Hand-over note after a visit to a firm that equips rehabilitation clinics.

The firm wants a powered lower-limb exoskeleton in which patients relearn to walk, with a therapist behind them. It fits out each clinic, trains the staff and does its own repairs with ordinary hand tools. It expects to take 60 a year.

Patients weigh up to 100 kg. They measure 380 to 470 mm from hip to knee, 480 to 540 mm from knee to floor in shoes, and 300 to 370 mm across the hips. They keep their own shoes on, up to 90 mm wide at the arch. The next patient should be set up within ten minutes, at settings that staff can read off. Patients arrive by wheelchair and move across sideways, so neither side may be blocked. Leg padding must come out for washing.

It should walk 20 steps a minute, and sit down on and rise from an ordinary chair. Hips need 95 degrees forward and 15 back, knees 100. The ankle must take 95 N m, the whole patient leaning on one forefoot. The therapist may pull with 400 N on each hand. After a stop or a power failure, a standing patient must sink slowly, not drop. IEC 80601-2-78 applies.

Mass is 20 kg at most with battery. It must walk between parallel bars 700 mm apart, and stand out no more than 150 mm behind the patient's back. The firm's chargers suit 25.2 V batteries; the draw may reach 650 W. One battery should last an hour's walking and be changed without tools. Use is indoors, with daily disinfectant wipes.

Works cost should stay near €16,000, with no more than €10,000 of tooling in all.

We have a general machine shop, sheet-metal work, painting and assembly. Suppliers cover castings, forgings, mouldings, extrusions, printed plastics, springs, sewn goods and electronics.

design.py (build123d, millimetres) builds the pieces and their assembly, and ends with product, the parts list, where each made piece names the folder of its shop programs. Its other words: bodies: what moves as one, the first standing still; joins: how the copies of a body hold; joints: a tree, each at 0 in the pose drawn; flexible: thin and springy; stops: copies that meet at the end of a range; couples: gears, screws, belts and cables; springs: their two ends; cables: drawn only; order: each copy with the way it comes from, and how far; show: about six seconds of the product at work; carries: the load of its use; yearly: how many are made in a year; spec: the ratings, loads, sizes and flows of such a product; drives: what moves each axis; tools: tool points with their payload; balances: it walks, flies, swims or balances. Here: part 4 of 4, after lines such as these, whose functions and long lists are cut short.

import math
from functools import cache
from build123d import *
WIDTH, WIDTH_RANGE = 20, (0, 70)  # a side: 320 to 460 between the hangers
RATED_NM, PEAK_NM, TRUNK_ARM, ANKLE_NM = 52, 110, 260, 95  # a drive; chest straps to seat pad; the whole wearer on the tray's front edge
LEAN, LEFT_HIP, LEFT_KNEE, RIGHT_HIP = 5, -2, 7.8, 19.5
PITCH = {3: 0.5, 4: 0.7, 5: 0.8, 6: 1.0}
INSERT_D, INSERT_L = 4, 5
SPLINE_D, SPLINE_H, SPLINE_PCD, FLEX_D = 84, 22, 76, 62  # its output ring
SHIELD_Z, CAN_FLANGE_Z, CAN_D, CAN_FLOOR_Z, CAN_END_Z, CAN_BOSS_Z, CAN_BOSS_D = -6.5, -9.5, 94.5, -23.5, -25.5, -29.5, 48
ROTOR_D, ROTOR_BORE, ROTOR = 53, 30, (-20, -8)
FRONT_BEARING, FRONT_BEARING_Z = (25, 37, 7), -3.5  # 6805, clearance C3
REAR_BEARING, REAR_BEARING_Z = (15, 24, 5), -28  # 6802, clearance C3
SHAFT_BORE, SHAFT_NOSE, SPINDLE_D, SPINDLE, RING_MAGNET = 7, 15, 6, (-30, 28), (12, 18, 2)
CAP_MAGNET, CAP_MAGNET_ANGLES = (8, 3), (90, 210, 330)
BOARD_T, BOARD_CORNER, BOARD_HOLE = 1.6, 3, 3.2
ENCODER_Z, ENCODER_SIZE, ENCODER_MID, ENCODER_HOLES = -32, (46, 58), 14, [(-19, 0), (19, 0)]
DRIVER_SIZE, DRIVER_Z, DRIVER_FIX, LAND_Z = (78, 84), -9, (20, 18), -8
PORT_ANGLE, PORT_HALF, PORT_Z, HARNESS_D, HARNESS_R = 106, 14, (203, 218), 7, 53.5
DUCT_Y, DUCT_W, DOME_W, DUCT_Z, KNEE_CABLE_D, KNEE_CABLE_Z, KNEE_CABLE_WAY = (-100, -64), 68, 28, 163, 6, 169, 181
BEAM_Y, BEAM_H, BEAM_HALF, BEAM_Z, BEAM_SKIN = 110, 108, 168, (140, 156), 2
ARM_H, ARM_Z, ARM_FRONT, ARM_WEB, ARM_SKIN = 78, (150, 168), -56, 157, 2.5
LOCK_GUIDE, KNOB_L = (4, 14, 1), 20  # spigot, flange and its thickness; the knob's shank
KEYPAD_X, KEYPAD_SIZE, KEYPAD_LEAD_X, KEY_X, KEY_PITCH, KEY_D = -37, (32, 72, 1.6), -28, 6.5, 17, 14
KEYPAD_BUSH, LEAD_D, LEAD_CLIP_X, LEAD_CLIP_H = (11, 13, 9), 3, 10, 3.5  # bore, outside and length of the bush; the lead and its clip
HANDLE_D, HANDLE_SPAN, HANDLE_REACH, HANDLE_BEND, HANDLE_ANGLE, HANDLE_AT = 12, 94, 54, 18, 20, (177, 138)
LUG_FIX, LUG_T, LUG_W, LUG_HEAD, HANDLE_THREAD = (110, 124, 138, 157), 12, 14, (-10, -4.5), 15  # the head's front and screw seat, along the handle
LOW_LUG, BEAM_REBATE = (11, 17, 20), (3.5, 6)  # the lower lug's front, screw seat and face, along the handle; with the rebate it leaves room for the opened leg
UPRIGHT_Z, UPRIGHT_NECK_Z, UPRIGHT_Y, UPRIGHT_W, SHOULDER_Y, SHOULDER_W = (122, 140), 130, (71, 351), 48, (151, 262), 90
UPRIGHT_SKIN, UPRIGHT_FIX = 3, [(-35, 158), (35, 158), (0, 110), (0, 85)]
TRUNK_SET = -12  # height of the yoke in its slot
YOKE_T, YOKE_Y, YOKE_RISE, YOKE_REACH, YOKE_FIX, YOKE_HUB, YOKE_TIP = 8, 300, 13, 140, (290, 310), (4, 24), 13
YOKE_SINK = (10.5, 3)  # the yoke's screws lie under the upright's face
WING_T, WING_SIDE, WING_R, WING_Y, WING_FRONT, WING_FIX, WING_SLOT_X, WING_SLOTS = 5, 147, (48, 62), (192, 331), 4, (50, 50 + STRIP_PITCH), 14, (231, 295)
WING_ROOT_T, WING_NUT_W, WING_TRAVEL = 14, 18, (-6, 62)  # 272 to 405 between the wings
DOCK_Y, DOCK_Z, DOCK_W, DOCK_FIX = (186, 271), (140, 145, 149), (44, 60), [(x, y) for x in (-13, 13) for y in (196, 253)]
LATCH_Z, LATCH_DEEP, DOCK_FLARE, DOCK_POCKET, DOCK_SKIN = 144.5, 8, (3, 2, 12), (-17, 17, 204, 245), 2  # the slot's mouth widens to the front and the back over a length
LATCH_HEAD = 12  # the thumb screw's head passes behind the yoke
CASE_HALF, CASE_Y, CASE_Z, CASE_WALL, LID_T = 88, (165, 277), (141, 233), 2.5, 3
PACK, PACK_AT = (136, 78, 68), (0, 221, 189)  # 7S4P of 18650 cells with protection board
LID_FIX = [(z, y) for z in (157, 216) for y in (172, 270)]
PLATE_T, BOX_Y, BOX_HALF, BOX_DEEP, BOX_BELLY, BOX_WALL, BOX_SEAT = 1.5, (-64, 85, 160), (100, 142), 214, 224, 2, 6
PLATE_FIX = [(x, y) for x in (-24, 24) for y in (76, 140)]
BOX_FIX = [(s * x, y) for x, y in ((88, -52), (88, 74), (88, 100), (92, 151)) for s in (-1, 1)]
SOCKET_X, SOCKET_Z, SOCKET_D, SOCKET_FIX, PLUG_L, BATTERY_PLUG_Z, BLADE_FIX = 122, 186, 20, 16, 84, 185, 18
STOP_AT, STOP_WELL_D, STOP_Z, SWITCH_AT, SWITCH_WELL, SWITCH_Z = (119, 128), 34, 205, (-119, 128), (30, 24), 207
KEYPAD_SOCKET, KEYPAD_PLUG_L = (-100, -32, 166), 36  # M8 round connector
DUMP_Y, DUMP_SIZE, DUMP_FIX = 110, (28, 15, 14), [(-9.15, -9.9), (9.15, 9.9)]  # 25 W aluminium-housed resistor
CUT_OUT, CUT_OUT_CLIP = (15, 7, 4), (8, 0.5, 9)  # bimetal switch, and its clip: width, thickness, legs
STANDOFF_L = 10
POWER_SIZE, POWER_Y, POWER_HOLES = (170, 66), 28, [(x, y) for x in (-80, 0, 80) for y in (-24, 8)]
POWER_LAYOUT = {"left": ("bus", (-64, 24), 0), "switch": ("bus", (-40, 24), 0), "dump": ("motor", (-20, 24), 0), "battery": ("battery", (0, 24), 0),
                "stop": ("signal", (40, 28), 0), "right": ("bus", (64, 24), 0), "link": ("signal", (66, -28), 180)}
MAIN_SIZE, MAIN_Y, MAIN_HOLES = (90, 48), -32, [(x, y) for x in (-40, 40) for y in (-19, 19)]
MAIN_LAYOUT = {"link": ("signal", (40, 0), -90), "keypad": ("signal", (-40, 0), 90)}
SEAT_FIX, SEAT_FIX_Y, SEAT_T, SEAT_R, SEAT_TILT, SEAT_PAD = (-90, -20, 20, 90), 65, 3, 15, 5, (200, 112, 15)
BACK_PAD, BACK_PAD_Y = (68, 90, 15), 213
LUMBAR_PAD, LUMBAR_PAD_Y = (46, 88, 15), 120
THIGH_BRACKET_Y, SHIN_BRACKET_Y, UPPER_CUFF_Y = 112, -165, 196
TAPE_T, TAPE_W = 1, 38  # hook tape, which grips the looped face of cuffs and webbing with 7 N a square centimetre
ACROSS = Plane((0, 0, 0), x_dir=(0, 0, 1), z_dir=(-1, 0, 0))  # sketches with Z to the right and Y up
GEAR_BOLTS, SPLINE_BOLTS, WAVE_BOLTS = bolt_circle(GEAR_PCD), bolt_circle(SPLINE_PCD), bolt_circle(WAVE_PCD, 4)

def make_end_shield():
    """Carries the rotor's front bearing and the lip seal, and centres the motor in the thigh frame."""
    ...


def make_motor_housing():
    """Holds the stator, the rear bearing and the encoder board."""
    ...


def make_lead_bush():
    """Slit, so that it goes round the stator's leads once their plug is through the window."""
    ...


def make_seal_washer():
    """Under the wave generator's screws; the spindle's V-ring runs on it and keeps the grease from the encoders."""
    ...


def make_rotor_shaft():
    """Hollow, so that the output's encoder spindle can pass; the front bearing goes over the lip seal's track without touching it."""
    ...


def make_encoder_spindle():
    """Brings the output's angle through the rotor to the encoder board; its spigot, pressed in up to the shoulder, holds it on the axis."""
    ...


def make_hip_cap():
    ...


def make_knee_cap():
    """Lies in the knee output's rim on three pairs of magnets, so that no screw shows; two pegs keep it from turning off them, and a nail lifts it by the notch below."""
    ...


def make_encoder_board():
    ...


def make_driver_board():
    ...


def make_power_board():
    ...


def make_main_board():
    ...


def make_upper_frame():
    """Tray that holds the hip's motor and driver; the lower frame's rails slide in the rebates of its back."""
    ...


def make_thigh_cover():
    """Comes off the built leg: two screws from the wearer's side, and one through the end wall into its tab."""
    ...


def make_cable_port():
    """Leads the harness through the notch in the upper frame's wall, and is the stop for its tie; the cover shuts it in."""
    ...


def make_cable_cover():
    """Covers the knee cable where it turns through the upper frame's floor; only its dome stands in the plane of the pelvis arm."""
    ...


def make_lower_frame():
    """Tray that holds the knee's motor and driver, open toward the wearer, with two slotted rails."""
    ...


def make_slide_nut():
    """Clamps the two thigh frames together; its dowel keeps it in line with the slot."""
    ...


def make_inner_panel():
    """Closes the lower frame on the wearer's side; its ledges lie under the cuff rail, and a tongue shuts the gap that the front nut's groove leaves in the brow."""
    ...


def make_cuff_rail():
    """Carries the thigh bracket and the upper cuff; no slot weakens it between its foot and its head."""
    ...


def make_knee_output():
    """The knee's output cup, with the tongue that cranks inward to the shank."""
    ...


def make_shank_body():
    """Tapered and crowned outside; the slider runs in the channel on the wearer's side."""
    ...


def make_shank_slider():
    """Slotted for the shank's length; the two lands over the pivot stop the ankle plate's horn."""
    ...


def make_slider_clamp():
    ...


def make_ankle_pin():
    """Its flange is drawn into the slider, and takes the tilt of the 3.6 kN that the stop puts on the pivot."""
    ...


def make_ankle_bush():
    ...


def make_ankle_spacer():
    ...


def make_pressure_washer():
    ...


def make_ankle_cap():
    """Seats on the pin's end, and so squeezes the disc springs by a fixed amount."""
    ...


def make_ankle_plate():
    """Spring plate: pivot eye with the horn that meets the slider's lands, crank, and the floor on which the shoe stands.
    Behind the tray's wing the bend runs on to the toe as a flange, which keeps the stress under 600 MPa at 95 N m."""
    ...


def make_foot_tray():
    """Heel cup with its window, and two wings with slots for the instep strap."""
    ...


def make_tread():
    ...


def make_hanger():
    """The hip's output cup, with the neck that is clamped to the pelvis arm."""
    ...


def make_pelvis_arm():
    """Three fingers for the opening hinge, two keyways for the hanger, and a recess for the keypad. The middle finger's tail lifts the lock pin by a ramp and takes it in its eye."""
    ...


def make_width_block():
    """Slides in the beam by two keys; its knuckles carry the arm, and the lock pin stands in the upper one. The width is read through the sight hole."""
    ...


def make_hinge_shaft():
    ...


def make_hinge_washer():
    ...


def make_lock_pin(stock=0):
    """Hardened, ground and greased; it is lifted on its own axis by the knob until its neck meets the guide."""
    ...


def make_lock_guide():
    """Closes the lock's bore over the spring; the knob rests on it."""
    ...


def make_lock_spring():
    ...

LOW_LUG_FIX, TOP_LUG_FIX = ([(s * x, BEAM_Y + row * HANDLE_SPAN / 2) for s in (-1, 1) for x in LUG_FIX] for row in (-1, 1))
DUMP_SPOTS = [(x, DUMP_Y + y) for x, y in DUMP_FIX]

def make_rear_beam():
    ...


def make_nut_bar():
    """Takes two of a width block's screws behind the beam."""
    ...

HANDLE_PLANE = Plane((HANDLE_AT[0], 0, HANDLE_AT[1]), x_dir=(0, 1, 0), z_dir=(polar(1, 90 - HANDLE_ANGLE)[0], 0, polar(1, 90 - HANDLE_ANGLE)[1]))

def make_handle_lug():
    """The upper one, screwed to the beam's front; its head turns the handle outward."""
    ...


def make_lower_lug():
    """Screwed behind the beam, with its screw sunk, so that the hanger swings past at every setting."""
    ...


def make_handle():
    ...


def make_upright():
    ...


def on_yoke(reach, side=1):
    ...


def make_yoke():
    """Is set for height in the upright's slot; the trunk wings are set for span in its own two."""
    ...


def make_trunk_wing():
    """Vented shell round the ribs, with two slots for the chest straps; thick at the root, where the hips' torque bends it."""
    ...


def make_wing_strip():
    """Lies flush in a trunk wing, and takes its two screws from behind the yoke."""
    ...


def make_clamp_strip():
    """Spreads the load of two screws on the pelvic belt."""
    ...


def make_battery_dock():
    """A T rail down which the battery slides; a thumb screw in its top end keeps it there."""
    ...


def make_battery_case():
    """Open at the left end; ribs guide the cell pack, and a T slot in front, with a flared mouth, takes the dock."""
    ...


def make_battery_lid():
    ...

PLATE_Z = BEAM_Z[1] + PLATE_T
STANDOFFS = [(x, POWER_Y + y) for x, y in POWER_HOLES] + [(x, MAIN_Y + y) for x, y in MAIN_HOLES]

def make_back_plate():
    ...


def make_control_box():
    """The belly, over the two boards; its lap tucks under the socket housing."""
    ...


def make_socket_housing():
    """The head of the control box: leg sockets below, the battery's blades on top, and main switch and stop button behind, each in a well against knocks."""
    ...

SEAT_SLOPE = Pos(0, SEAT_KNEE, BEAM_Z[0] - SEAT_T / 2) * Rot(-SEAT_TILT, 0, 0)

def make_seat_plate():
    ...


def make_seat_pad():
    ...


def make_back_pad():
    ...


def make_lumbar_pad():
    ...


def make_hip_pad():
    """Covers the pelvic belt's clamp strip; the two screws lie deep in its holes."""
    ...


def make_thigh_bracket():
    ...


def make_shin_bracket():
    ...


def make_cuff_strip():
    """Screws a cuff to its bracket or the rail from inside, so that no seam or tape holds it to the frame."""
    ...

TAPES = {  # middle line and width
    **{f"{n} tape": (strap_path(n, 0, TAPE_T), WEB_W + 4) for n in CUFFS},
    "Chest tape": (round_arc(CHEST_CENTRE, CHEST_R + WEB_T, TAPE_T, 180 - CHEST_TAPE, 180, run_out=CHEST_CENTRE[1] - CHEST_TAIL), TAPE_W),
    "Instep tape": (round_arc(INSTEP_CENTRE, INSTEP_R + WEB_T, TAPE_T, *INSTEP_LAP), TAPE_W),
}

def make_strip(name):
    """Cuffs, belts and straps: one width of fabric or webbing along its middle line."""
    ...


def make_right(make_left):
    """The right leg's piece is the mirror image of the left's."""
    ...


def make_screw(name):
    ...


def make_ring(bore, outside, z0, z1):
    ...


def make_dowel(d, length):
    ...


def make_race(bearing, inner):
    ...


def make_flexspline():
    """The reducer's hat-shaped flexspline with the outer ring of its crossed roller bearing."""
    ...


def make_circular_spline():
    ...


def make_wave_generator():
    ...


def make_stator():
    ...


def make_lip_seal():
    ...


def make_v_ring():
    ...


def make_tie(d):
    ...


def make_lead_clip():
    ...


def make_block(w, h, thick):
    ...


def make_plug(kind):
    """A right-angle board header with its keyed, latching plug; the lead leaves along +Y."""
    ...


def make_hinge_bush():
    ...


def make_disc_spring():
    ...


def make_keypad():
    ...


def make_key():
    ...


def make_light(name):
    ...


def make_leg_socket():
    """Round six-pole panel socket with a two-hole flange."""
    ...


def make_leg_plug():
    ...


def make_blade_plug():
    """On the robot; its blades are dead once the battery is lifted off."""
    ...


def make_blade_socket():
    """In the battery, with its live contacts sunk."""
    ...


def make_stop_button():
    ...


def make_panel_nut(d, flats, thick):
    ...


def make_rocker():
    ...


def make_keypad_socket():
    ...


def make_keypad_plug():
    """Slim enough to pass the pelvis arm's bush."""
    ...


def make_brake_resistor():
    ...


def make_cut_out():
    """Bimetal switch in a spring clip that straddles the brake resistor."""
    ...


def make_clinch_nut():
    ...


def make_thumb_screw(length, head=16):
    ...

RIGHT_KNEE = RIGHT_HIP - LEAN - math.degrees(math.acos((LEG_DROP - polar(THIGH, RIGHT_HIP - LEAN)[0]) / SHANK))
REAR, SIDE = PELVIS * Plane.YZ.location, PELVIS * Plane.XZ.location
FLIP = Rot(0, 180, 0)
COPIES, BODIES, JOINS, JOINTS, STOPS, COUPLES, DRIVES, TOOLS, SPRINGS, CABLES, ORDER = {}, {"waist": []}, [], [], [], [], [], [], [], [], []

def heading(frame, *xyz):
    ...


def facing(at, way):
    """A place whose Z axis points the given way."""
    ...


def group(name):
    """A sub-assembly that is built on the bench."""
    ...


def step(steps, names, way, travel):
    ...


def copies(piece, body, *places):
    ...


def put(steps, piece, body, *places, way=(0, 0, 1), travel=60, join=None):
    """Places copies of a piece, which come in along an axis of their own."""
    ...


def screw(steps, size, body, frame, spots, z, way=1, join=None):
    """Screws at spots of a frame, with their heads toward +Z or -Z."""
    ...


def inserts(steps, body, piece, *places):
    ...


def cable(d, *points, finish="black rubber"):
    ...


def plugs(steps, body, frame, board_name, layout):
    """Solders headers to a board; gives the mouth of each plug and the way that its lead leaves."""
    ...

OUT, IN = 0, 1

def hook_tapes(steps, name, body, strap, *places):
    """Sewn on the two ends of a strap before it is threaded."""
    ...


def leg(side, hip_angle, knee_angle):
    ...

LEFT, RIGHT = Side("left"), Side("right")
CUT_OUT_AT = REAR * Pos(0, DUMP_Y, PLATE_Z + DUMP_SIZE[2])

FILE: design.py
def electrics():
    """Back plate with its boards, the socket housing, and the battery."""
    power_at, main_at = (REAR * Pos(0, y, BEAM_Z[1] + STANDOFF_L) for y in (POWER_Y, MAIN_Y))
    steps = group("power board")
    power = plugs(steps, "waist", power_at, put(steps, "Power board", "waist", power_at), POWER_LAYOUT)
    steps = group("main board")
    main = plugs(steps, "waist", main_at, put(steps, "Main board", "waist", main_at), MAIN_LAYOUT)
    steps = group("back plate")
    plate = put(steps, "Back plate", "waist", REAR)
    put(steps, "Standoff", "waist", *[REAR * Pos(*at, BEAM_Z[1]) for at in STANDOFFS], way=(0, 0, -1), join=(plate, "press"))
    put(steps, "Clinch nut", "waist", *[REAR * Pos(*at, BEAM_Z[1]) * FLIP for at in BOX_FIX], join=(plate, "press"))  # on the far side, so that the screws draw them into the sheet
    for name, frame, spots in (("power", power_at, POWER_HOLES), ("main", main_at, MAIN_HOLES)):
        step(steps, [f"@{name} board"], heading(REAR, 0, 0, 1), 40)
        screw(steps, "Cap screw M3x6", "waist", frame, spots, BOARD_T)

    def flanged(steps, housing, piece, place, spots):
        inserts(steps, "waist", housing, *[place * Pos(*at) for at in spots])
        put(steps, piece, "waist", place)
        screw(steps, "Button screw M3x6", "waist", place, spots, 2)

    keypad_at = REAR * facing(KEYPAD_SOCKET, (-1, 0, 0))
    steps = group("control box")
    put(steps, "Control box", "waist", REAR)
    put(steps, "Keypad socket", "waist", keypad_at)
    put(steps, "Socket nut", "waist", keypad_at * Pos(0, 0, -BOX_WALL) * FLIP, travel=20)
    cable(LEAD_D, ("waist", keypad_at, (0, 0, -9), (0, 0, -1)), ("waist", keypad_at, (22, 0, -26), (0, 0, -1)), main["keypad"][IN], finish="grey rubber")

    steps = group("socket housing")
    box = put(steps, "Socket housing", "waist", REAR)
    for s, name in ((-1, "left"), (1, "right")):
        flanged(steps, box, "Leg socket", REAR * facing((s * SOCKET_X, BOX_Y[1], SOCKET_Z), (0, -1, 0)), [(0, k * SOCKET_FIX) for k in (-1, 1)])
        cable(KNEE_CABLE_D, power[name][OUT], ("waist", REAR, (s * 72, 100, 176), (s * 0.4, 1, 0.2)), ("waist", REAR, (s * 102, 121, SOCKET_Z), (s, 0, 0)), ("waist", REAR, (s * SOCKET_X, BOX_Y[1] + 14, SOCKET_Z), (0, -1, 0)))
    flanged(steps, box, "Battery contact", REAR * facing((0, BOX_Y[2], BATTERY_PLUG_Z), (0, 1, 0)) * Rot(0, 0, 90), [(k * BLADE_FIX, 0) for k in (-1, 1)])
    put(steps, "Stop button", "waist", REAR * Pos(*STOP_AT, STOP_Z))
    put(steps, "Button nut", "waist", REAR * Pos(*STOP_AT, STOP_Z - BOX_WALL) * FLIP)
    put(steps, "Main switch", "waist", REAR * Pos(*SWITCH_AT, SWITCH_Z), join=(box, "press"))  # held in the wall by its own spring clips
    cable(8, ("waist", REAR, (0, BOX_Y[2] - 10, BATTERY_PLUG_Z), (0, -1, 0)), ("waist", REAR, (0, DUMP_Y - 10, BATTERY_PLUG_Z - 3), (0, -1, -0.2)), power["battery"][IN], finish="red rubber")
    _, plug_at, (_, mouth, height), onward = power["dump"][OUT]
    end, level = DUMP_SIZE[0] / 2 + 10, PLATE_Z + DUMP_SIZE[2] / 2
    for s, turn in ((-1, (-22, 84, level + 3)), (1, (16, 88, level))):
        cable(2, ("waist", plug_at, (s * 3.5, mouth, height), onward), ("waist", REAR, turn, (s, 0.6, 0)), ("waist", REAR, (s * (end + 8), DUMP_Y - 8, level), (0, 1, 0)), ("waist", REAR, (s * end, DUMP_Y, level), (-s, 0, 0)), finish="red rubber")
    for name, (x, y), z, s in (("switch", SWITCH_AT, SWITCH_Z - 17, -1), ("stop", STOP_AT, STOP_Z - 26, 1)):
        cable(3, power[name][OUT], ("waist", REAR, (s * 42, 106, 168), (0, 1, 0)), ("waist", REAR, (s * 64, y, 168), (s, 0, 0)), ("waist", REAR, (x - s * 13, y, 168), (s, 0, 0)), ("waist", REAR, (x, y, z), (0, 0, 1)))
    _, plug_at, (_, mouth, height), onward = power["stop"][OUT]
    for s in (-1, 1):
        cable(1.2, ("waist", plug_at, (1.3 * s / 2 - 3.8, mouth, height), onward), ("waist", REAR, (33 + s, 92, level + 10), (0, 1, 0)), ("waist", CUT_OUT_AT, (CUT_OUT[0] / 2, 1.5 * s, CUT_OUT[2] / 2), (-1, 0, 0)), finish="white rubber")
    cable(3, power["link"][OUT], main["link"][IN], finish="grey rubber")
    arm_at = SIDE * Pos(0, BEAM_Y, WIDTH)
    clip_z = ARM_Z[1] - ARM_SKIN - LEAD_CLIP_H
    cable(LEAD_D, ("left arm", arm_at, (KEYPAD_LEAD_X - 2, 0, ARM_Z[1] - KEYPAD_SIZE[2]), (0, 0, -1)), ("left arm", arm_at, (KEYPAD_LEAD_X + 11, 0, ARM_WEB - 4), (1, 0, 0)),
          *[("left arm", arm_at, (LEAD_CLIP_X + x, 0, clip_z), (1, 0, 0)) for x in (-4, 4)], ("left arm", arm_at, (60, -2, ARM_WEB - 3), (1, 0, 0)),
          ("left arm", arm_at, (78, -14, 132), (0, -0.7, -0.7)), ("left arm", arm_at, (80, -44, 124), (0, -1, 0)),
          ("waist", SIDE, (112, 10, 134), (0.3, -1, 0)), ("waist", SIDE, (130, -46, 146), (1, -0.3, 0.2)), ("waist", keypad_at, (-12, 0, KEYPAD_PLUG_L + 12), (1, 0, 0)),
          ("waist", keypad_at, (0, 0, KEYPAD_PLUG_L), (0, 0, -1)))

    steps = group("battery")
    case = put(steps, "Battery case", "waist", REAR)
    flanged(steps, case, "Battery socket", REAR * facing((0, CASE_Y[0], BATTERY_PLUG_Z), (0, -1, 0)) * Rot(0, 0, 90), [(0, k * BLADE_FIX) for k in (-1, 1)])
    lid_at = REAR * ACROSS.location
    inserts(steps, "waist", case, *[lid_at * Pos(*at, CASE_HALF - LID_T) for at in LID_FIX])
    put(steps, "Cell pack", "waist", REAR * Pos(PACK_AT[0], PACK_AT[1], PACK_AT[2] - PACK[2] / 2), way=(-1, 0, 0), travel=180)
    put(steps, "Battery lid", "waist", REAR, way=(-1, 0, 0))
    screw(steps, "Button screw M3x8", "waist", lid_at, LID_FIX, CASE_HALF)
    cable(8, ("waist", REAR, (0, PACK_AT[1] - PACK[1] / 2, BATTERY_PLUG_Z), (0, -1, 0)), ("waist", REAR, (0, CASE_Y[0] + 11, BATTERY_PLUG_Z), (0, -1, 0)), finish="red rubber")


def waist(legs):
    steps, forward, backward = group("back support"), (0, 0, -1), heading(REAR, 0, 0, 1)
    upright = put(steps, "Upright", "waist", REAR)
    yoke_at, trunk_at = (frame * Pos(0, TRUNK_SET, 0) for frame in (REAR, SIDE))
    put(steps, "Yoke", "waist", yoke_at)
    screw(steps, "Button screw M5x10", "waist", yoke_at, [(0, y) for y in YOKE_FIX], UPRIGHT_Z[0] + YOKE_SINK[1], -1)
    put(steps, "Battery dock", "waist", REAR)
    screw(steps, "Flat screw M4x16", "waist", REAR, DOCK_FIX, DOCK_Z[2])
    wings = []
    for side, s in ((LEFT, -1), (RIGHT, 1)):
        step(steps, wing := copies(side.handed("trunk wing"), "waist", side(trunk_at)), -backward, 40)
        wings += wing
        put(steps, "Wing strip", "waist", yoke_at * Pos(*on_yoke(sum(WING_FIX) / 2, s), UPRIGHT_NECK_Z - WING_ROOT_T) * Rot(0, 0, s * YOKE_RISE), way=forward, travel=20)
        screw(steps, "Button screw M5x22", "waist", yoke_at, [on_yoke(r, s) for r in WING_FIX], UPRIGHT_NECK_Z + YOKE_T)
    put(steps, "Back pad", "waist", REAR * Pos(0, BACK_PAD_Y, UPRIGHT_Z[0]) * FLIP, join=(upright, "glue"))
    for side, turn in ((LEFT, 180), (RIGHT, 0)):
        steps, frame = group(f"{side.name} handle"), REAR * Pos(0, BEAM_Y, 0) * Rot(0, 0, turn)
        handle_at = frame * HANDLE_PLANE.location * Rot(0, 0, turn)
        put(steps, "Handle", "waist", handle_at)
        for piece, y, z in (("Handle lug", HANDLE_SPAN / 2, LUG_HEAD[1]), ("Lower lug", -HANDLE_SPAN / 2, LOW_LUG[1])):
            step(steps, copies(piece, "waist", REAR * Pos(0, BEAM_Y + y, 0) * Rot(0, 0, turn)), -heading(handle_at, 0, 0, 1), 30)
            screw(steps, "Cap screw M6x16", "waist", handle_at, [(y, 0)], z, -1)

    steps = ORDER
    steps.append({"put": copies("Rear beam", "waist", REAR)})
    for side, s in ((LEFT, -1), (RIGHT, 1)):
        step(steps, [f"@{side.name} handle"], heading(REAR, s, 0, 0), 120)
    screw(steps, "Cap screw M5x16", "waist", REAR, TOP_LUG_FIX, BEAM_Z[0] - LUG_T + 4, -1)
    screw(steps, "Cap screw M5x20", "waist", REAR, LOW_LUG_FIX, BEAM_Z[0] + 6, -1)
    for mount_arm, _, _ in legs:
        mount_arm(steps)
    step(steps, ["@back plate"], backward, 60)
    screw(steps, "Button screw M5x12", "waist", REAR, PLATE_FIX, PLATE_Z)
    resistor = put(steps, "Brake resistor", "waist", REAR * Pos(0, DUMP_Y, PLATE_Z))  # the beam is its heat sink
    screw(steps, "Cap screw M3x10", "waist", REAR, DUMP_SPOTS, PLATE_Z + 2)
    put(steps, "Thermal cut-out", "waist", CUT_OUT_AT, join=(resistor, "clamp"))
    step(steps, ["@control box"], backward, 90)
    step(steps, ["@socket housing"], backward, 90)
    screw(steps, "Cap screw M4x10", "waist", REAR, BOX_FIX, PLATE_Z + BOX_SEAT)
    put(steps, "Keypad plug", "waist", REAR * facing(KEYPAD_SOCKET, (-1, 0, 0)), travel=20)
    plate = put(steps, "Seat plate", "waist", REAR, way=forward)
    screw(steps, "Button screw M5x12", "waist", REAR, [(x, SEAT_FIX_Y) for x in SEAT_FIX], BEAM_Z[0] - SEAT_T, -1)
    put(steps, "Seat pad", "waist", REAR * SEAT_SLOPE * Pos(0, -SEAT_PAD[1] / 2 - 3, -SEAT_T / 2) * FLIP, join=(plate, "glue"))
    step(steps, ["@back support"], -backward, 80)
    screw(steps, "Cap screw M5x20", "waist", REAR, UPRIGHT_FIX, UPRIGHT_Z[0] + 8, -1)
    put(steps, "Lumbar pad", "waist", REAR * Pos(0, LUMBAR_PAD_Y, UPRIGHT_Z[0]) * FLIP, join=(upright, "glue"))  # self-adhesive hook and loop
    for _, mount_leg, _ in legs:
        mount_leg(steps)
    for s in (-1, 1):
        put(steps, "Leg plug", "waist", REAR * facing((s * SOCKET_X, BOX_Y[1], SOCKET_Z), (0, -1, 0)))
    step(steps, ["@battery"], heading(REAR, 0, 1, 0), 200)
    put(steps, "Thumb screw", "waist", REAR * facing((0, CASE_Y[1], LATCH_Z), (0, 1, 0)))
    for _, _, belt in legs[::-1]:
        belt(steps)
    steps.append({"put": (trunk := copies("Trunk belt", "waist", trunk_at * Pos(0, sum(WING_SLOTS) / 2, 0))), "in_place": "wound"})  # laid round by hand
    for y in WING_SLOTS:
        steps.append({"put": (strap := copies("Chest strap", "waist", trunk_at * Pos(0, y, 0))), "in_place": "threaded"})
        JOINS.extend([strap + trunk + ["sew"], *[strap + [wing, "tie"] for wing in wings]])
        hook_tapes(steps, "Chest tape", "waist", strap, *[trunk_at * Pos(0, y, 0) * Rot(turn, 0, 0) for turn in (0, 180)])

LEGS = [leg(LEFT, LEFT_HIP, LEFT_KNEE), leg(RIGHT, RIGHT_HIP, RIGHT_KNEE)]
electrics()
waist(LEGS)


def each(piece, shape):
    return [place * shape for place in COPIES[piece]]


if __name__ == "__main__":
    assembly = Compound(children=[
        *each("Rear beam", make_rear_beam()),  # Rear beam
        *each("Nut bar", make_nut_bar()),  # Nut bar
        *each("Width block", make_width_block()),  # Width block
        *each("Pelvis arm", make_pelvis_arm()),  # Pelvis arm
        *each("Hinge shaft", make_hinge_shaft()),  # Hinge shaft
        *each("Hinge washer", make_hinge_washer()),  # Hinge washer
        *each("Lock pin", make_lock_pin()),  # Lock pin
        *each("Lock guide", make_lock_guide()),  # Lock guide
        *each("Lock spring", make_lock_spring()),  # Lock spring
        *each("Handle lug", make_handle_lug()),  # Handle lug
        *each("Lower lug", make_lower_lug()),  # Lower lug
        *each("Handle", make_handle()),  # Handle
        *each("Upright", make_upright()),  # Upright
        *each("Yoke", make_yoke()),  # Yoke
        *each("Left trunk wing", make_trunk_wing()),  # Left trunk wing
        *each("Right trunk wing", make_right(make_trunk_wing)),  # Right trunk wing
        *each("Clamp strip", make_clamp_strip()),  # Clamp strip
        *each("Wing strip", make_wing_strip()),  # Wing strip
        *each("Back pad", make_back_pad()),  # Back pad
        *each("Lumbar pad", make_lumbar_pad()),  # Lumbar pad
        *each("Hip pad", make_hip_pad()),  # Hip pad
        *each("Battery dock", make_battery_dock()),  # Battery dock
        *each("Battery case", make_battery_case()),  # Battery case
        *each("Battery lid", make_battery_lid()),  # Battery lid
        *each("Back plate", make_back_plate()),  # Back plate
        *each("Control box", make_control_box()),  # Control box
        *each("Socket housing", make_socket_housing()),  # Socket housing
        *each("Seat plate", make_seat_plate()),  # Seat plate
        *each("Seat pad", make_seat_pad()),  # Seat pad
        *each("Power board", make_power_board()),  # Power board
        *each("Main board", make_main_board()),  # Main board
        *each("Driver board", make_driver_board()),  # Driver board
        *each("Encoder board", make_encoder_board()),  # Encoder board
        *each("End shield", make_end_shield()),  # End shield
        *each("Motor housing", make_motor_housing()),  # Motor housing
        *each("Lead bush", make_lead_bush()),  # Lead bush
        *each("Rotor shaft", make_rotor_shaft()),  # Rotor shaft
        *each("Seal washer", make_seal_washer()),  # Seal washer
        *each("Encoder spindle", make_encoder_spindle()),  # Encoder spindle
        *each("Left hanger", make_hanger()),  # Left hanger
        *each("Right hanger", make_right(make_hanger)),  # Right hanger
        *each("Left upper frame", make_upper_frame()),  # Left upper frame
        *each("Right upper frame", make_right(make_upper_frame)),  # Right upper frame
        *each("Left thigh cover", make_thigh_cover()),  # Left thigh cover
        *each("Right thigh cover", make_right(make_thigh_cover)),  # Right thigh cover
        *each("Left lower frame", make_lower_frame()),  # Left lower frame
        *each("Right lower frame", make_right(make_lower_frame)),  # Right lower frame
        *each("Left inner panel", make_inner_panel()),  # Left inner panel
        *each("Right inner panel", make_right(make_inner_panel)),  # Right inner panel
        *each("Left ankle plate", make_ankle_plate()),  # Left ankle plate
        *each("Right ankle plate", make_right(make_ankle_plate)),  # Right ankle plate
        *each("Hip cap", make_hip_cap()),  # Hip cap
        *each("Knee cap", make_knee_cap()),  # Knee cap
        *each("Cable port", make_cable_port()),  # Cable port
        *each("Cable cover", make_cable_cover()),  # Cable cover
        *each("Slide nut", make_slide_nut()),  # Slide nut
        *each("Left cuff rail", make_cuff_rail()),  # Left cuff rail
        *each("Right cuff rail", make_right(make_cuff_rail)),  # Right cuff rail
        *each("Knee output", make_knee_output()),  # Knee output
        *each("Shank body", make_shank_body()),  # Shank body
        *each("Shank slider", make_shank_slider()),  # Shank slider
        *each("Slider clamp", make_slider_clamp()),  # Slider clamp
        *each("Ankle pin", make_ankle_pin()),  # Ankle pin
        *each("Ankle bush", make_ankle_bush()),  # Ankle bush
        *each("Ankle spacer", make_ankle_spacer()),  # Ankle spacer
        *each("Pressure washer", make_pressure_washer()),  # Pressure washer
        *each("Ankle cap", make_ankle_cap()),  # Ankle cap
        *each("Foot tray", make_foot_tray()),  # Foot tray
        *each("Tread", make_tread()),  # Tread
        *each("Thigh bracket", make_thigh_bracket()),  # Thigh bracket
        *each("Shin bracket", make_shin_bracket()),  # Shin bracket
        *each("Shin cuff", make_strip("Shin cuff")),  # Shin cuff
        *each("Thigh cuff", make_strip("Thigh cuff")),  # Thigh cuff
        *each("Upper cuff", make_strip("Upper cuff")),  # Upper cuff
        *each("Shin pad", make_strip("Shin pad")),  # Shin pad
        *each("Thigh pad", make_strip("Thigh pad")),  # Thigh pad
        *each("Upper pad", make_strip("Upper pad")),  # Upper pad
        *each("Shin strap", make_strip("Shin strap")),  # Shin strap
        *each("Thigh strap", make_strip("Thigh strap")),  # Thigh strap
        *each("Upper strap", make_strip("Upper strap")),  # Upper strap
        *each("Cuff strip", make_cuff_strip()),  # Cuff strip
        *each("Left belt", make_strip("Left belt")),  # Left belt
        *each("Right belt", make_strip("Right belt")),  # Right belt
        *each("Trunk belt", make_strip("Trunk belt")),  # Trunk belt
        *each("Chest strap", make_strip("Chest strap")),  # Chest strap
        *each("Instep strap", make_strip("Instep strap")),  # Instep strap
        *each("Shin tape", make_strip("Shin tape")),  # Shin tape
        *each("Thigh tape", make_strip("Thigh tape")),  # Thigh tape
        *each("Upper tape", make_strip("Upper tape")),  # Upper tape
        *each("Chest tape", make_strip("Chest tape")),  # Chest tape
        *each("Instep tape", make_strip("Instep tape")),  # Instep tape
        *each("Flexspline", make_flexspline()),  # Flexspline
        *each("Circular spline", make_circular_spline()),  # Circular spline
        *each("Wave generator", make_wave_generator()),  # Wave generator
        *each("Stator", make_stator()),  # Stator
        *each("Rotor", make_ring(ROTOR_BORE, ROTOR_D, *ROTOR)),  # Rotor
        *each("Front bearing outer", make_race(FRONT_BEARING, False)),  # Front bearing outer
        *each("Front bearing inner", make_race(FRONT_BEARING, True)),  # Front bearing inner
        *each("Rear bearing outer", make_race(REAR_BEARING, False)),  # Rear bearing outer
        *each("Rear bearing inner", make_race(REAR_BEARING, True)),  # Rear bearing inner
        *each("Wave spring", make_ring(20.5, REAR_BEARING[1] - 0.3, 0, 0.5)),  # Wave spring
        *each("Lip seal", make_lip_seal()),  # Lip seal
        *each("V-ring", make_v_ring()),  # V-ring
        *each("Cap magnet", make_ring(0, CAP_MAGNET[0], 0, CAP_MAGNET[1])),  # Cap magnet
        *each("Ring magnet", make_ring(*RING_MAGNET[:2], 0, RING_MAGNET[2])),  # Ring magnet
        *each("Output magnet", make_ring(0, 4, 0, 2)),  # Output magnet
        *each("Board spacer", make_ring(3.2, 6, 0, CAN_BOSS_Z - ENCODER_Z)),  # Board spacer
        *each("Thermal pad", make_block(46, 26, LAND_Z - DRIVER_Z)),  # Thermal pad
        *each("Bus plug", make_plug("bus")),  # Bus plug
        *each("Motor plug", make_plug("motor")),  # Motor plug
        *each("Signal plug", make_plug("signal")),  # Signal plug
        *each("Battery plug", make_plug("battery")),  # Battery plug
        *each("Hinge bush", make_hinge_bush()),  # Hinge bush
        *each("Disc spring", make_disc_spring()),  # Disc spring
        *each("Keypad", make_keypad()),  # Keypad
        *each("Key", make_key()),  # Key
        *each("Light bar", make_light("Light bar")),  # Light bar
        *each("Lamp", make_light("Lamp")),  # Lamp
        *each("Cell pack", make_block(*PACK)),  # Cell pack
        *each("Battery contact", make_blade_plug()),  # Battery contact
        *each("Battery socket", make_blade_socket()),  # Battery socket
        *each("Leg socket", make_leg_socket()),  # Leg socket
        *each("Leg plug", make_leg_plug()),  # Leg plug
        *each("Stop button", make_stop_button()),  # Stop button
        *each("Button nut", make_panel_nut(16, 19, 4)),  # Button nut
        *each("Main switch", make_rocker()),  # Main switch
        *each("Keypad socket", make_keypad_socket()),  # Keypad socket
        *each("Socket nut", make_panel_nut(8, 11, 2.5)),  # Socket nut
        *each("Keypad plug", make_keypad_plug()),  # Keypad plug
        *each("Brake resistor", make_brake_resistor()),  # Brake resistor
        *each("Thermal cut-out", make_cut_out()),  # Thermal cut-out
        *each("Cable bush", make_ring(*KEYPAD_BUSH[:2], 0, KEYPAD_BUSH[2])),  # Cable bush
        *each("Harness tie", make_tie(HARNESS_D)),  # Harness tie
        *each("Lead clip", make_lead_clip()),  # Lead clip
        *each("Washer", make_ring(5.3, 10, 0, 1)),  # Washer
        *each("Clinch nut", make_clinch_nut()),  # Clinch nut
        *each("Thumb screw", make_thumb_screw(12, LATCH_HEAD)),  # Thumb screw
        *each("Lock knob", make_thumb_screw(KNOB_L)),  # Lock knob
        *each("Insert", make_ring(3, INSERT_D, -INSERT_L, 0)),  # Insert
        *each("Standoff", make_ring(3, 4.2, 0, STANDOFF_L)),  # Standoff
        *each("Dowel 3x16", make_dowel(3, 16)),  # Dowel 3x16
        *each("Dowel 3x14", make_dowel(3, 14)),  # Dowel 3x14
        *each("Dowel 3x10", make_dowel(3, 10)),  # Dowel 3x10
        *each("Dowel 4x12", make_dowel(4, 12)),  # Dowel 4x12
        *each("Dowel 5x14", make_dowel(5, 14)),  # Dowel 5x14
        *each("Button screw M3x6", make_screw("ISO7380 M3x6")),  # Button screw M3x6
        *each("Button screw M3x8", make_screw("ISO7380 M3x8")),  # Button screw M3x8
        *each("Button screw M3x10", make_screw("ISO7380 M3x10")),  # Button screw M3x10
        *each("Button screw M4x12", make_screw("ISO7380 M4x12")),  # Button screw M4x12
        *each("Button screw M5x10", make_screw("ISO7380 M5x10")),  # Button screw M5x10
        *each("Button screw M5x12", make_screw("ISO7380 M5x12")),  # Button screw M5x12
        *each("Button screw M5x16", make_screw("ISO7380 M5x16")),  # Button screw M5x16
        *each("Button screw M5x22", make_screw("ISO7380 M5x22")),  # Button screw M5x22
        *each("Cap screw M3x6", make_screw("ISO4762 M3x6")),  # Cap screw M3x6
        *each("Cap screw M3x10", make_screw("ISO4762 M3x10")),  # Cap screw M3x10
        *each("Cap screw M4x10", make_screw("ISO4762 M4x10")),  # Cap screw M4x10
        *each("Cap screw M4x16", make_screw("ISO4762 M4x16")),  # Cap screw M4x16
        *each("Cap screw M5x16", make_screw("ISO4762 M5x16")),  # Cap screw M5x16
        *each("Cap screw M5x20", make_screw("ISO4762 M5x20")),  # Cap screw M5x20
        *each("Cap screw M6x16", make_screw("ISO4762 M6x16")),  # Cap screw M6x16
        *each("Flat screw M3x6", make_screw("ISO10642 M3x6")),  # Flat screw M3x6
        *each("Flat screw M3x8", make_screw("ISO10642 M3x8")),  # Flat screw M3x8
        *each("Flat screw M3x12", make_screw("ISO10642 M3x12")),  # Flat screw M3x12
        *each("Flat screw M3x16", make_screw("ISO10642 M3x16")),  # Flat screw M3x16
        *each("Flat screw M4x10", make_screw("ISO10642 M4x10")),  # Flat screw M4x10
        *each("Flat screw M4x12", make_screw("ISO10642 M4x12")),  # Flat screw M4x12
        *each("Flat screw M4x16", make_screw("ISO10642 M4x16")),  # Flat screw M4x16
        *each("Flat screw M5x10", make_screw("ISO10642 M5x10")),  # Flat screw M5x10
        *each("Flat screw M5x16", make_screw("ISO10642 M5x16")),  # Flat screw M5x16
    ])

ALLOY, ALUMINIUM, SHEET, STAINLESS, SPRING_STEEL, NYLON = "aluminium 7075-T6", "aluminium 6061-T6", "aluminium 5052-H32", "stainless steel 303", "stainless spring steel 301", "PA12"
BLACK, BRIGHT, DYED, WHITE, CLOTH, MASK = "#1e1e21 anodised", "stainless steel", "black plastic", "#f4f6f6 paint", "black fabric", "green plastic"
TAPE_GRAMS = 300  # a square metre
HARD_COAT = "#55575a hard anodised"
REDUCER = "strain wave reducer size 25, 100:1, flat hat type with crossed roller bearing and seal"
MOTOR = "frameless brushless motor 90 x 17, stator and 14-pole magnet rotor, 24 V 220 W, 0.7 N m, peak 1.6 N m"
KEYPAD = "self-adhesive membrane keypad, four lit keys, a lamp and a charge bar"


def made(name, material, finish):
    return {name: {"folder": name.lower().replace(" ", "_"), "material": material, "finish": finish}}


def hook_tape(name):
    width = TAPES[name][1]
    length = round(make_strip(name).volume / TAPE_T / width)
    return {"bought": f"sew-on nylon hook tape {width} wide, cut to {length}", "material": "fabric", "finish": CLOTH, "grams": round(TAPE_GRAMS * width * length / 1e6, 1)}


def tapped(m, spots, z0, z1):
    return [{"male": False, "d": m, "pitch": PITCH[m], "from": [x, y, z0], "to": [x, y, z1]} for x, y in spots]


def stride(left, right, seconds=0.8):
    """One phase of the gait: each leg's hip and knee as flexion from standing straight, and its ankle toe up."""
    move = {}
    for n, now, drawn in (("left", left, BEHIND), ("right", right, AHEAD)):
        move |= {f"{n} {joint}": round(to - start, 1) for joint, to, start in zip(("hip", "knee", "ankle"), now, drawn)}
    return {"move": move, "seconds": seconds}


def planted(hip, knee):
    """A leg whose sole the floor keeps level."""
    return hip, knee, LEAN - hip + knee


BEHIND, AHEAD = planted(LEFT_HIP, LEFT_KNEE), planted(RIGHT_HIP, RIGHT_KNEE)
LOADED, UPRIGHT, SEATED = planted(13, 8), planted(5, 8), planted(90, 92)
LIFTED, SWUNG = (20, 68, BEHIND[2]), (52, 68, BEHIND[2])  # in the air the ankle stays as the floor left it; a toe 200 ahead clears by 48, and by 13 if it is pushed 10 degrees down
TRUNK_N, SHIN_N, THIGH_N = (round(1000 * torque / arm) for torque, arm in ((2 * RATED_NM, TRUNK_ARM), (PEAK_NM, -SHIN_BRACKET_Y), (PEAK_NM, THIGH_BRACKET_Y)))


product = {
    "name": "Lower-limb rehabilitation exoskeleton",
    "yearly": 60,
    "balances": True,  # it walks; the wearer and the therapist keep it upright
    "pieces": {
        **made("Rear beam", ALLOY, BLACK),
        **made("Nut bar", "stainless steel 304", BRIGHT),
        **made("Width block", ALLOY, BLACK),
        **made("Pelvis arm", ALLOY, BLACK),
        **made("Hinge shaft", STAINLESS, BRIGHT),
        **made("Hinge washer", STAINLESS, BRIGHT),
        **made("Lock pin", "stainless steel 420", BRIGHT),
        **made("Lock guide", STAINLESS, BRIGHT),
        **made("Lock spring", "stainless steel 304", BRIGHT),
        **made("Handle lug", ALUMINIUM, BLACK),
        **made("Lower lug", ALUMINIUM, BLACK),
        **made("Handle", ALUMINIUM, BLACK),
        **made("Upright", ALUMINIUM, BLACK),
        **made("Yoke", ALLOY, BLACK),
        **made("Left trunk wing", NYLON, DYED),
        **made("Right trunk wing", NYLON, DYED),
        **made("Clamp strip", SHEET, BLACK),
        **made("Wing strip", "stainless steel 304", BRIGHT),
        **made("Back pad", "foam", CLOTH),
        **made("Lumbar pad", "foam", CLOTH),
        **made("Hip pad", "foam", CLOTH),
        **made("Battery dock", ALUMINIUM, BLACK),
        **made("Battery case", NYLON, DYED),
        **made("Battery lid", NYLON, DYED),
        **made("Back plate", SHEET, BLACK),
        **made("Control box", NYLON, WHITE),
        **made("Socket housing", NYLON, WHITE),
        **made("Seat plate", ALLOY, BLACK),
        **made("Seat pad", "foam", CLOTH),
        **made("Power board", "FR4", MASK),
        **made("Main board", "FR4", MASK),
        **made("Driver board", "FR4", MASK),
        **made("Encoder board", "FR4", MASK),
        **made("End shield", ALUMINIUM, "aluminium"),
        **made("Motor housing", ALUMINIUM, "aluminium"),
        **made("Lead bush", "rubber", "black rubber"),
        **made("Rotor shaft", ALLOY, HARD_COAT),
        **made("Seal washer", "stainless steel 304", BRIGHT),
        **made("Encoder spindle", "brass C360", "brass"),
        **made("Left hanger", ALLOY, BLACK),
        **made("Right hanger", ALLOY, BLACK),
        **made("Left upper frame", ALLOY, BLACK),
        **made("Right upper frame", ALLOY, BLACK),
        **made("Left thigh cover", NYLON, WHITE),
        **made("Right thigh cover", NYLON, WHITE),
        **made("Left lower frame", ALLOY, BLACK),
        **made("Right lower frame", ALLOY, BLACK),
        **made("Left inner panel", NYLON, DYED),
        **made("Right inner panel", NYLON, DYED),
        **made("Left ankle plate", SPRING_STEEL, BRIGHT),
        **made("Right ankle plate", SPRING_STEEL, BRIGHT),
        **made("Hip cap", NYLON, DYED),
        **made("Knee cap", NYLON, WHITE),
        **made("Cable port", NYLON, DYED),
        **made("Cable cover", NYLON, DYED),
        **made("Slide nut", "stainless steel 304", BRIGHT),
        **made("Left cuff rail", ALLOY, BLACK),
        **made("Right cuff rail", ALLOY, BLACK),
        **made("Knee output", ALLOY, BLACK),
        **made("Shank body", ALLOY, BLACK),
        **made("Shank slider", ALLOY, BLACK),
        **made("Slider clamp", ALUMINIUM, BLACK),
        **made("Ankle pin", STAINLESS, BRIGHT),
        **made("Ankle bush", "phosphor bronze", "bronze"),
        **made("Ankle spacer", "acetal (POM)", DYED),
        **made("Pressure washer", "stainless steel 304", BRIGHT),
        **made("Ankle cap", ALUMINIUM, BLACK),
        **made("Foot tray", NYLON, DYED),
        **made("Tread", "rubber", "black rubber"),
        **made("Thigh bracket", ALLOY, BLACK),
        **made("Shin bracket", ALLOY, BLACK),
        **made("Shin cuff", "fabric", CLOTH),
        **made("Thigh cuff", "fabric", CLOTH),
        **made("Upper cuff", "fabric", CLOTH),
        **made("Shin pad", "foam", CLOTH),
        **made("Thigh pad", "foam", CLOTH),
        **made("Upper pad", "foam", CLOTH),
        **made("Shin strap", "fabric", CLOTH),
        **made("Thigh strap", "fabric", CLOTH),
        **made("Upper strap", "fabric", CLOTH),
        **made("Cuff strip", ALUMINIUM, BLACK),
        **made("Left belt", "fabric", CLOTH),
        **made("Right belt", "fabric", CLOTH),
        **made("Trunk belt", "fabric", CLOTH),
        **made("Chest strap", "fabric", CLOTH),
        **made("Instep strap", "fabric", CLOTH),
        **{name: hook_tape(name) for name in TAPES},
        "Flexspline": {"bought": REDUCER, "material": "steel", "finish": "steel", "grams": 500, "threads": tapped(4, GEAR_BOLTS, 0, 10)},
        "Circular spline": {"bought": REDUCER, "material": "steel", "finish": "steel", "grams": 320, "threads": tapped(4, SPLINE_BOLTS, SPLINE_H, SPLINE_H - 9)},
        "Wave generator": {"bought": REDUCER, "material": "steel", "finish": "steel", "grams": 90},
        "Stator": {"bought": MOTOR, "material": "steel", "finish": "copper", "grams": 290},
        "Rotor": {"bought": MOTOR, "material": "steel", "finish": "steel", "grams": 110},
        "Front bearing outer": {"bought": "BEARING 6805"},
        "Front bearing inner": {"bought": "BEARING 6805"},
        "Rear bearing outer": {"bought": "BEARING 6802"},
        "Rear bearing inner": {"bought": "BEARING 6802"},
        "Wave spring": {"bought": "bearing preload wave washer 23.7 x 20.5, 1.2 free", "material": "spring steel", "finish": "steel", "grams": 0.3, "flexible": True},
        "Lip seal": {"bought": "radial shaft seal 24 x 32 x 4 NBR", "material": "rubber NBR", "finish": "black rubber", "grams": 3},
        "V-ring": {"bought": "V-ring seal VA-6 NBR", "material": "rubber NBR", "finish": "black rubber", "grams": 0.2},
        "Cap magnet": {"bought": "MAGNET {}x{}".format(*CAP_MAGNET)},
        "Ring magnet": {"bought": "14-pole encoder ring magnet 18 x 12 x 2, bonded NdFeB, poles on its face", "material": "steel", "finish": "nickel", "grams": 2},
        "Output magnet": {"bought": "diametrically magnetised encoder magnet 4 x 2, NdFeB", "material": "steel", "finish": "nickel", "grams": 0.2},
        "Board spacer": {"bought": "nylon spacer 6 x 3.2 x 2.5", "material": "PA6", "finish": "white plastic", "grams": 0.1},
        "Thermal pad": {"bought": "self-adhesive thermal pad 46 x 26 x 1", "material": "silicone", "finish": "blue rubber", "grams": 3},
        "Bus plug": {"bought": "Mini-Fit Plus 2 x 4 header with its plug, 13 A a pin", "material": "PA6", "finish": "white plastic", "grams": 5},
        "Motor plug": {"bought": "MR30 three-pole header with its plug, 30 A", "material": "PA6", "finish": "yellow plastic", "grams": 3},
        "Signal plug": {"bought": "JST GH eight-pole header with its plug, 1 A", "material": "PA6", "finish": "white plastic", "grams": 0.5},
        "Battery plug": {"bought": "XT60 header with its plug, 60 A", "material": "PA6", "finish": "yellow plastic", "grams": 7},
        "Hinge bush": {"bought": "flanged polymer plain bush 12 x 14 x 15", "material": "acetal (POM)", "finish": "dark grey plastic", "grams": 1},
        "Disc spring": {"bought": "disc spring DIN 2093 C 31.5 x 16.3 x 0.8", "material": "spring steel", "finish": "blackened steel", "grams": 3.6, "flexible": True},
        "Keypad": {"bought": KEYPAD, "material": "PET", "finish": "black plastic", "grams": 3},
        "Key": {"bought": KEYPAD, "material": "PC", "finish": "white plastic", "grams": 0.2},
        "Light bar": {"bought": KEYPAD, "material": "PC", "finish": "white plastic", "grams": 0.2},
        "Lamp": {"bought": KEYPAD, "material": "PC", "finish": "white plastic", "grams": 0.1},
        "Cell pack": {"bought": "lithium-ion battery pack 7S4P 18650, 25.2 V 11.6 Ah 40 A, with protection board, thermistor and fuse", "material": "PVC", "finish": "blue plastic", "grams": 1420},
        "Battery contact": {"bought": "blade plug for battery packs, 45 A", "material": "PA6", "finish": "black plastic", "grams": 10},
        "Battery socket": {"bought": "blade socket for battery packs, 45 A", "material": "PA6", "finish": "black plastic", "grams": 12},
        "Leg socket": {"bought": "round six-pole panel socket 20 mm, 25 A", "material": "PA6", "finish": "black plastic", "grams": 18, "threads": [{"male": True, "d": SOCKET_D, "pitch": 1, "from": [0, 0, 14], "to": [0, 0, 4]}]},
        "Leg plug": {"bought": "round six-pole cable plug with coupling nut, 25 A", "material": "PA6", "finish": "black plastic", "grams": 40, "threads": [{"male": False, "d": SOCKET_D, "pitch": 1, "from": [0, 0, 6], "to": [0, 0, 14]}]},
        "Stop button": {"bought": "latching emergency stop switch 16 mm, 24 V 3 A", "material": "PA6", "finish": "red plastic", "grams": 22, "threads": [{"male": True, "d": 16, "pitch": 1, "from": [0, 0, 0], "to": [0, 0, -13]}]},
        "Button nut": {"bought": "panel nut M16 x 1", "material": "brass", "finish": "nickel", "grams": 4, "threads": [{"male": False, "d": 16, "pitch": 1, "from": [0, 0, 0], "to": [0, 0, 4]}]},
        "Main switch": {"bought": "SWITCH rocker"},
        "Keypad socket": {"bought": "round eight-pole panel socket M8, 1.5 A", "material": "brass", "finish": "nickel", "grams": 5,
                          "threads": [{"male": True, "d": 8, "pitch": 0.5, "from": [0, 0, 0], "to": [0, 0, -9]}, {"male": True, "d": 8, "pitch": 1, "from": [0, 0, 9], "to": [0, 0, 2]}]},
        "Socket nut": {"bought": "panel nut M8 x 0.5", "material": "brass", "finish": "nickel", "grams": 1, "threads": [{"male": False, "d": 8, "pitch": 0.5, "from": [0, 0, 0], "to": [0, 0, 2.5]}]},
        "Keypad plug": {"bought": "round eight-pole cable plug M8 with coupling nut, 1.5 A", "material": "PA6", "finish": "black plastic", "grams": 6, "threads": [{"male": False, "d": 8, "pitch": 1, "from": [0, 0, 3], "to": [0, 0, 9]}]},
        "Brake resistor": {"bought": "aluminium-housed wirewound resistor 8.2 ohm 25 W, 125 W for 5 s", "material": "aluminium", "finish": "aluminium", "grams": 14},
        "Thermal cut-out": {"bought": "clip-on bimetal thermal cut-out, opens at 70 C, 48 V 3 A", "material": "stainless steel", "finish": "stainless steel", "grams": 2},
        "Cable bush": {"bought": "nylon cable bush 11 x 13 x 9", "material": "PA6", "finish": "black plastic", "grams": 0.5},
        "Harness tie": {"bought": "cable tie 2.5 x 100", "material": "PA6", "finish": "black plastic", "grams": 0.1},
        "Lead clip": {"bought": "self-adhesive cable clip 12 x 12 for 3 mm cable", "material": "PA6", "finish": "black plastic", "grams": 0.4},
        "Washer": {"bought": "ISO7089 M5", "finish": BRIGHT},
        "Clinch nut": {"bought": "CLINCH M4"},
        "Thumb screw": {"bought": f"knurled thumb screw M4 x 12, high type, head {LATCH_HEAD} mm", "material": "steel", "finish": "blackened steel", "grams": 6.5, "threads": [{"male": True, "d": 4, "pitch": 0.7, "from": [0, 0, 0], "to": [0, 0, -12]}]},
        "Lock knob": {"bought": f"knurled thumb screw DIN 464 M4 x {KNOB_L}", "material": "steel", "finish": "blackened steel", "grams": 9, "threads": [{"male": True, "d": 4, "pitch": 0.7, "from": [0, 0, 0], "to": [0, 0, -KNOB_L]}]},
        "Insert": {"bought": f"INSERT M3x{INSERT_L}"},
        "Standoff": {"bought": f"STANDOFF M3x{STANDOFF_L}"},
        "Dowel 3x16": {"bought": "ISO2338 3x16"},
        "Dowel 3x14": {"bought": "ISO2338 3x14"},
        "Dowel 3x10": {"bought": "ISO2338 3x10"},
        "Dowel 4x12": {"bought": "hardened and ground dowel pin ISO 8734 4 m6 x 12", "material": "hardened steel", "finish": "steel", "grams": 1.2},
        "Dowel 5x14": {"bought": "ISO2338 5x14"},
        "Button screw M3x6": {"bought": "ISO7380 M3x6", "finish": BRIGHT},
        "Button screw M3x8": {"bought": "ISO7380 M3x8", "finish": BRIGHT},
        "Button screw M3x10": {"bought": "ISO7380 M3x10", "finish": BRIGHT},
        "Button screw M4x12": {"bought": "ISO7380 M4x12", "finish": BRIGHT},
        "Button screw M5x10": {"bought": "ISO7380 M5x10", "finish": BRIGHT},
        "Button screw M5x12": {"bought": "ISO7380 M5x12", "finish": BRIGHT},
        "Button screw M5x16": {"bought": "ISO7380 M5x16", "finish": BRIGHT},
        "Button screw M5x22": {"bought": "ISO7380 M5x22", "finish": BRIGHT},
        "Cap screw M3x6": {"bought": "ISO4762 M3x6", "finish": BRIGHT},
        "Cap screw M3x10": {"bought": "ISO4762 M3x10", "finish": BRIGHT},
        "Cap screw M4x10": {"bought": "ISO4762 M4x10", "finish": BRIGHT},
        "Cap screw M4x16": {"bought": "ISO4762 M4x16", "finish": BRIGHT},
        "Cap screw M5x16": {"bought": "ISO4762 M5x16", "finish": BRIGHT},
        "Cap screw M5x20": {"bought": "ISO4762 M5x20", "finish": BRIGHT},
        "Cap screw M6x16": {"bought": "ISO4762 M6x16", "finish": BRIGHT},
        "Flat screw M3x6": {"bought": "ISO10642 M3x6", "finish": BRIGHT},
        "Flat screw M3x8": {"bought": "ISO10642 M3x8", "finish": BRIGHT},
        "Flat screw M3x12": {"bought": "ISO10642 M3x12", "finish": BRIGHT},
        "Flat screw M3x16": {"bought": "ISO10642 M3x16", "finish": BRIGHT},
        "Flat screw M4x10": {"bought": "ISO10642 M4x10", "finish": BRIGHT},
        "Flat screw M4x12": {"bought": "ISO10642 M4x12", "finish": BRIGHT},
        "Flat screw M4x16": {"bought": "ISO10642 M4x16", "finish": BRIGHT},
        "Flat screw M5x10": {"bought": "ISO10642 M5x10", "finish": BRIGHT},
        "Flat screw M5x16": {"bought": "ISO10642 M5x16", "finish": BRIGHT},
    },
    "bodies": BODIES, "joins": JOINS, "joints": JOINTS, "stops": STOPS, "couples": COUPLES, "drives": DRIVES, "springs": SPRINGS,
    # Supply: the 25.2 V pack (40 A) feeds the power board through the blade contacts.
    # Drive rail, 25.2 V: a 30 A fuse, the relay, and a 20 A fuse for each leg. Two header pins a pole and cores of 1.5 mm2 take it, with CAN, by the harness to the hip driver and by the knee cable to the knee driver.
    # The relay's coil runs through the main switch, the latching stop button, the brake resistor's thermal cut-out and the watchdog's transistor: each of them cuts all four drives.
    # Release line, 25.2 V 0.3 A: live only while that coil is, and led by a wire of its own down each harness and knee cable. It feeds every driver's brake relays and its 12 V for the gates.
    # Over 30.7 V a chopper puts the drive rail on the brake resistor (115 W), which takes the 200 J of sitting down when the pack is full.
    # Should the chopper stick, the main board drops the relay after 3 s, and the cut-out on the resistor, by its two white leads, does so at 70 C with no processor.
    # Logic rail, 25.2 V 2 A: straight from the pack by its own fuse, through the main switch, and by a wire of its own down each harness.
    # The power board makes 5 V 1 A of it, which the link cable takes to the main board (processor, tilt sensor, radio, CAN, watchdog).
    # Each driver makes its own 5 V and 3.3 V of it, feeds its motor (27 A peak) by three leads of 1.5 mm2, and reads rotor and output encoders by the grey cable.
    # Two normally closed relays on each driver short the windings as soon as the release line or the driver's own processor lets go: a knee then yields 30 degrees a second under 100 N m.
    # That damps and doesn't hold: keypad and crutch buttons stop the walk standing, under power, and after the stop button the therapist lowers the wearer by the handles.
    # The keypad's lead crosses the left opening hinge, hangs in a loop for the width, and is plugged into the control box's side; a grey lead goes on to the main board.
    "cables": CABLES,
    "tools": TOOLS,
    "carries": [{"on": ["Left ankle plate-1", "Right ankle plate-1"], "newtons": 1000},  # the heaviest wearer, standing
                {"on": ["Left trunk wing-1", "Right trunk wing-1"], "newtons": TRUNK_N, "way": [-1, 0, 0]}, {"on": ["Seat plate-1"], "newtons": TRUNK_N, "way": [1, 0, 0]},  # both hips at rated torque
                {"on": ["Cuff strip-2"], "newtons": SHIN_N, "way": [-1, 0, 0]}, {"on": ["Thigh bracket-1"], "newtons": THIGH_N, "way": [1, 0, 0]}],  # a knee at peak torque, on shin and thigh
    "order": ORDER,
    "show": [stride(LIFTED, LOADED), stride(SWUNG, UPRIGHT), stride(AHEAD, BEHIND), stride(LOADED, LIFTED), stride(UPRIGHT, SWUNG), stride(BEHIND, AHEAD), stride(SEATED, SEATED, 1.4), stride(BEHIND, AHEAD, 1.4)],
    "spec": {"grams": 20000, "volts": 25.2, "watts": 650,
             "loads": [{"joint": "left ankle", "newton_metres": ANKLE_NM}, {"on": "Handle-1", "newtons": 400, "way": [0, 0, 1]}]},
}
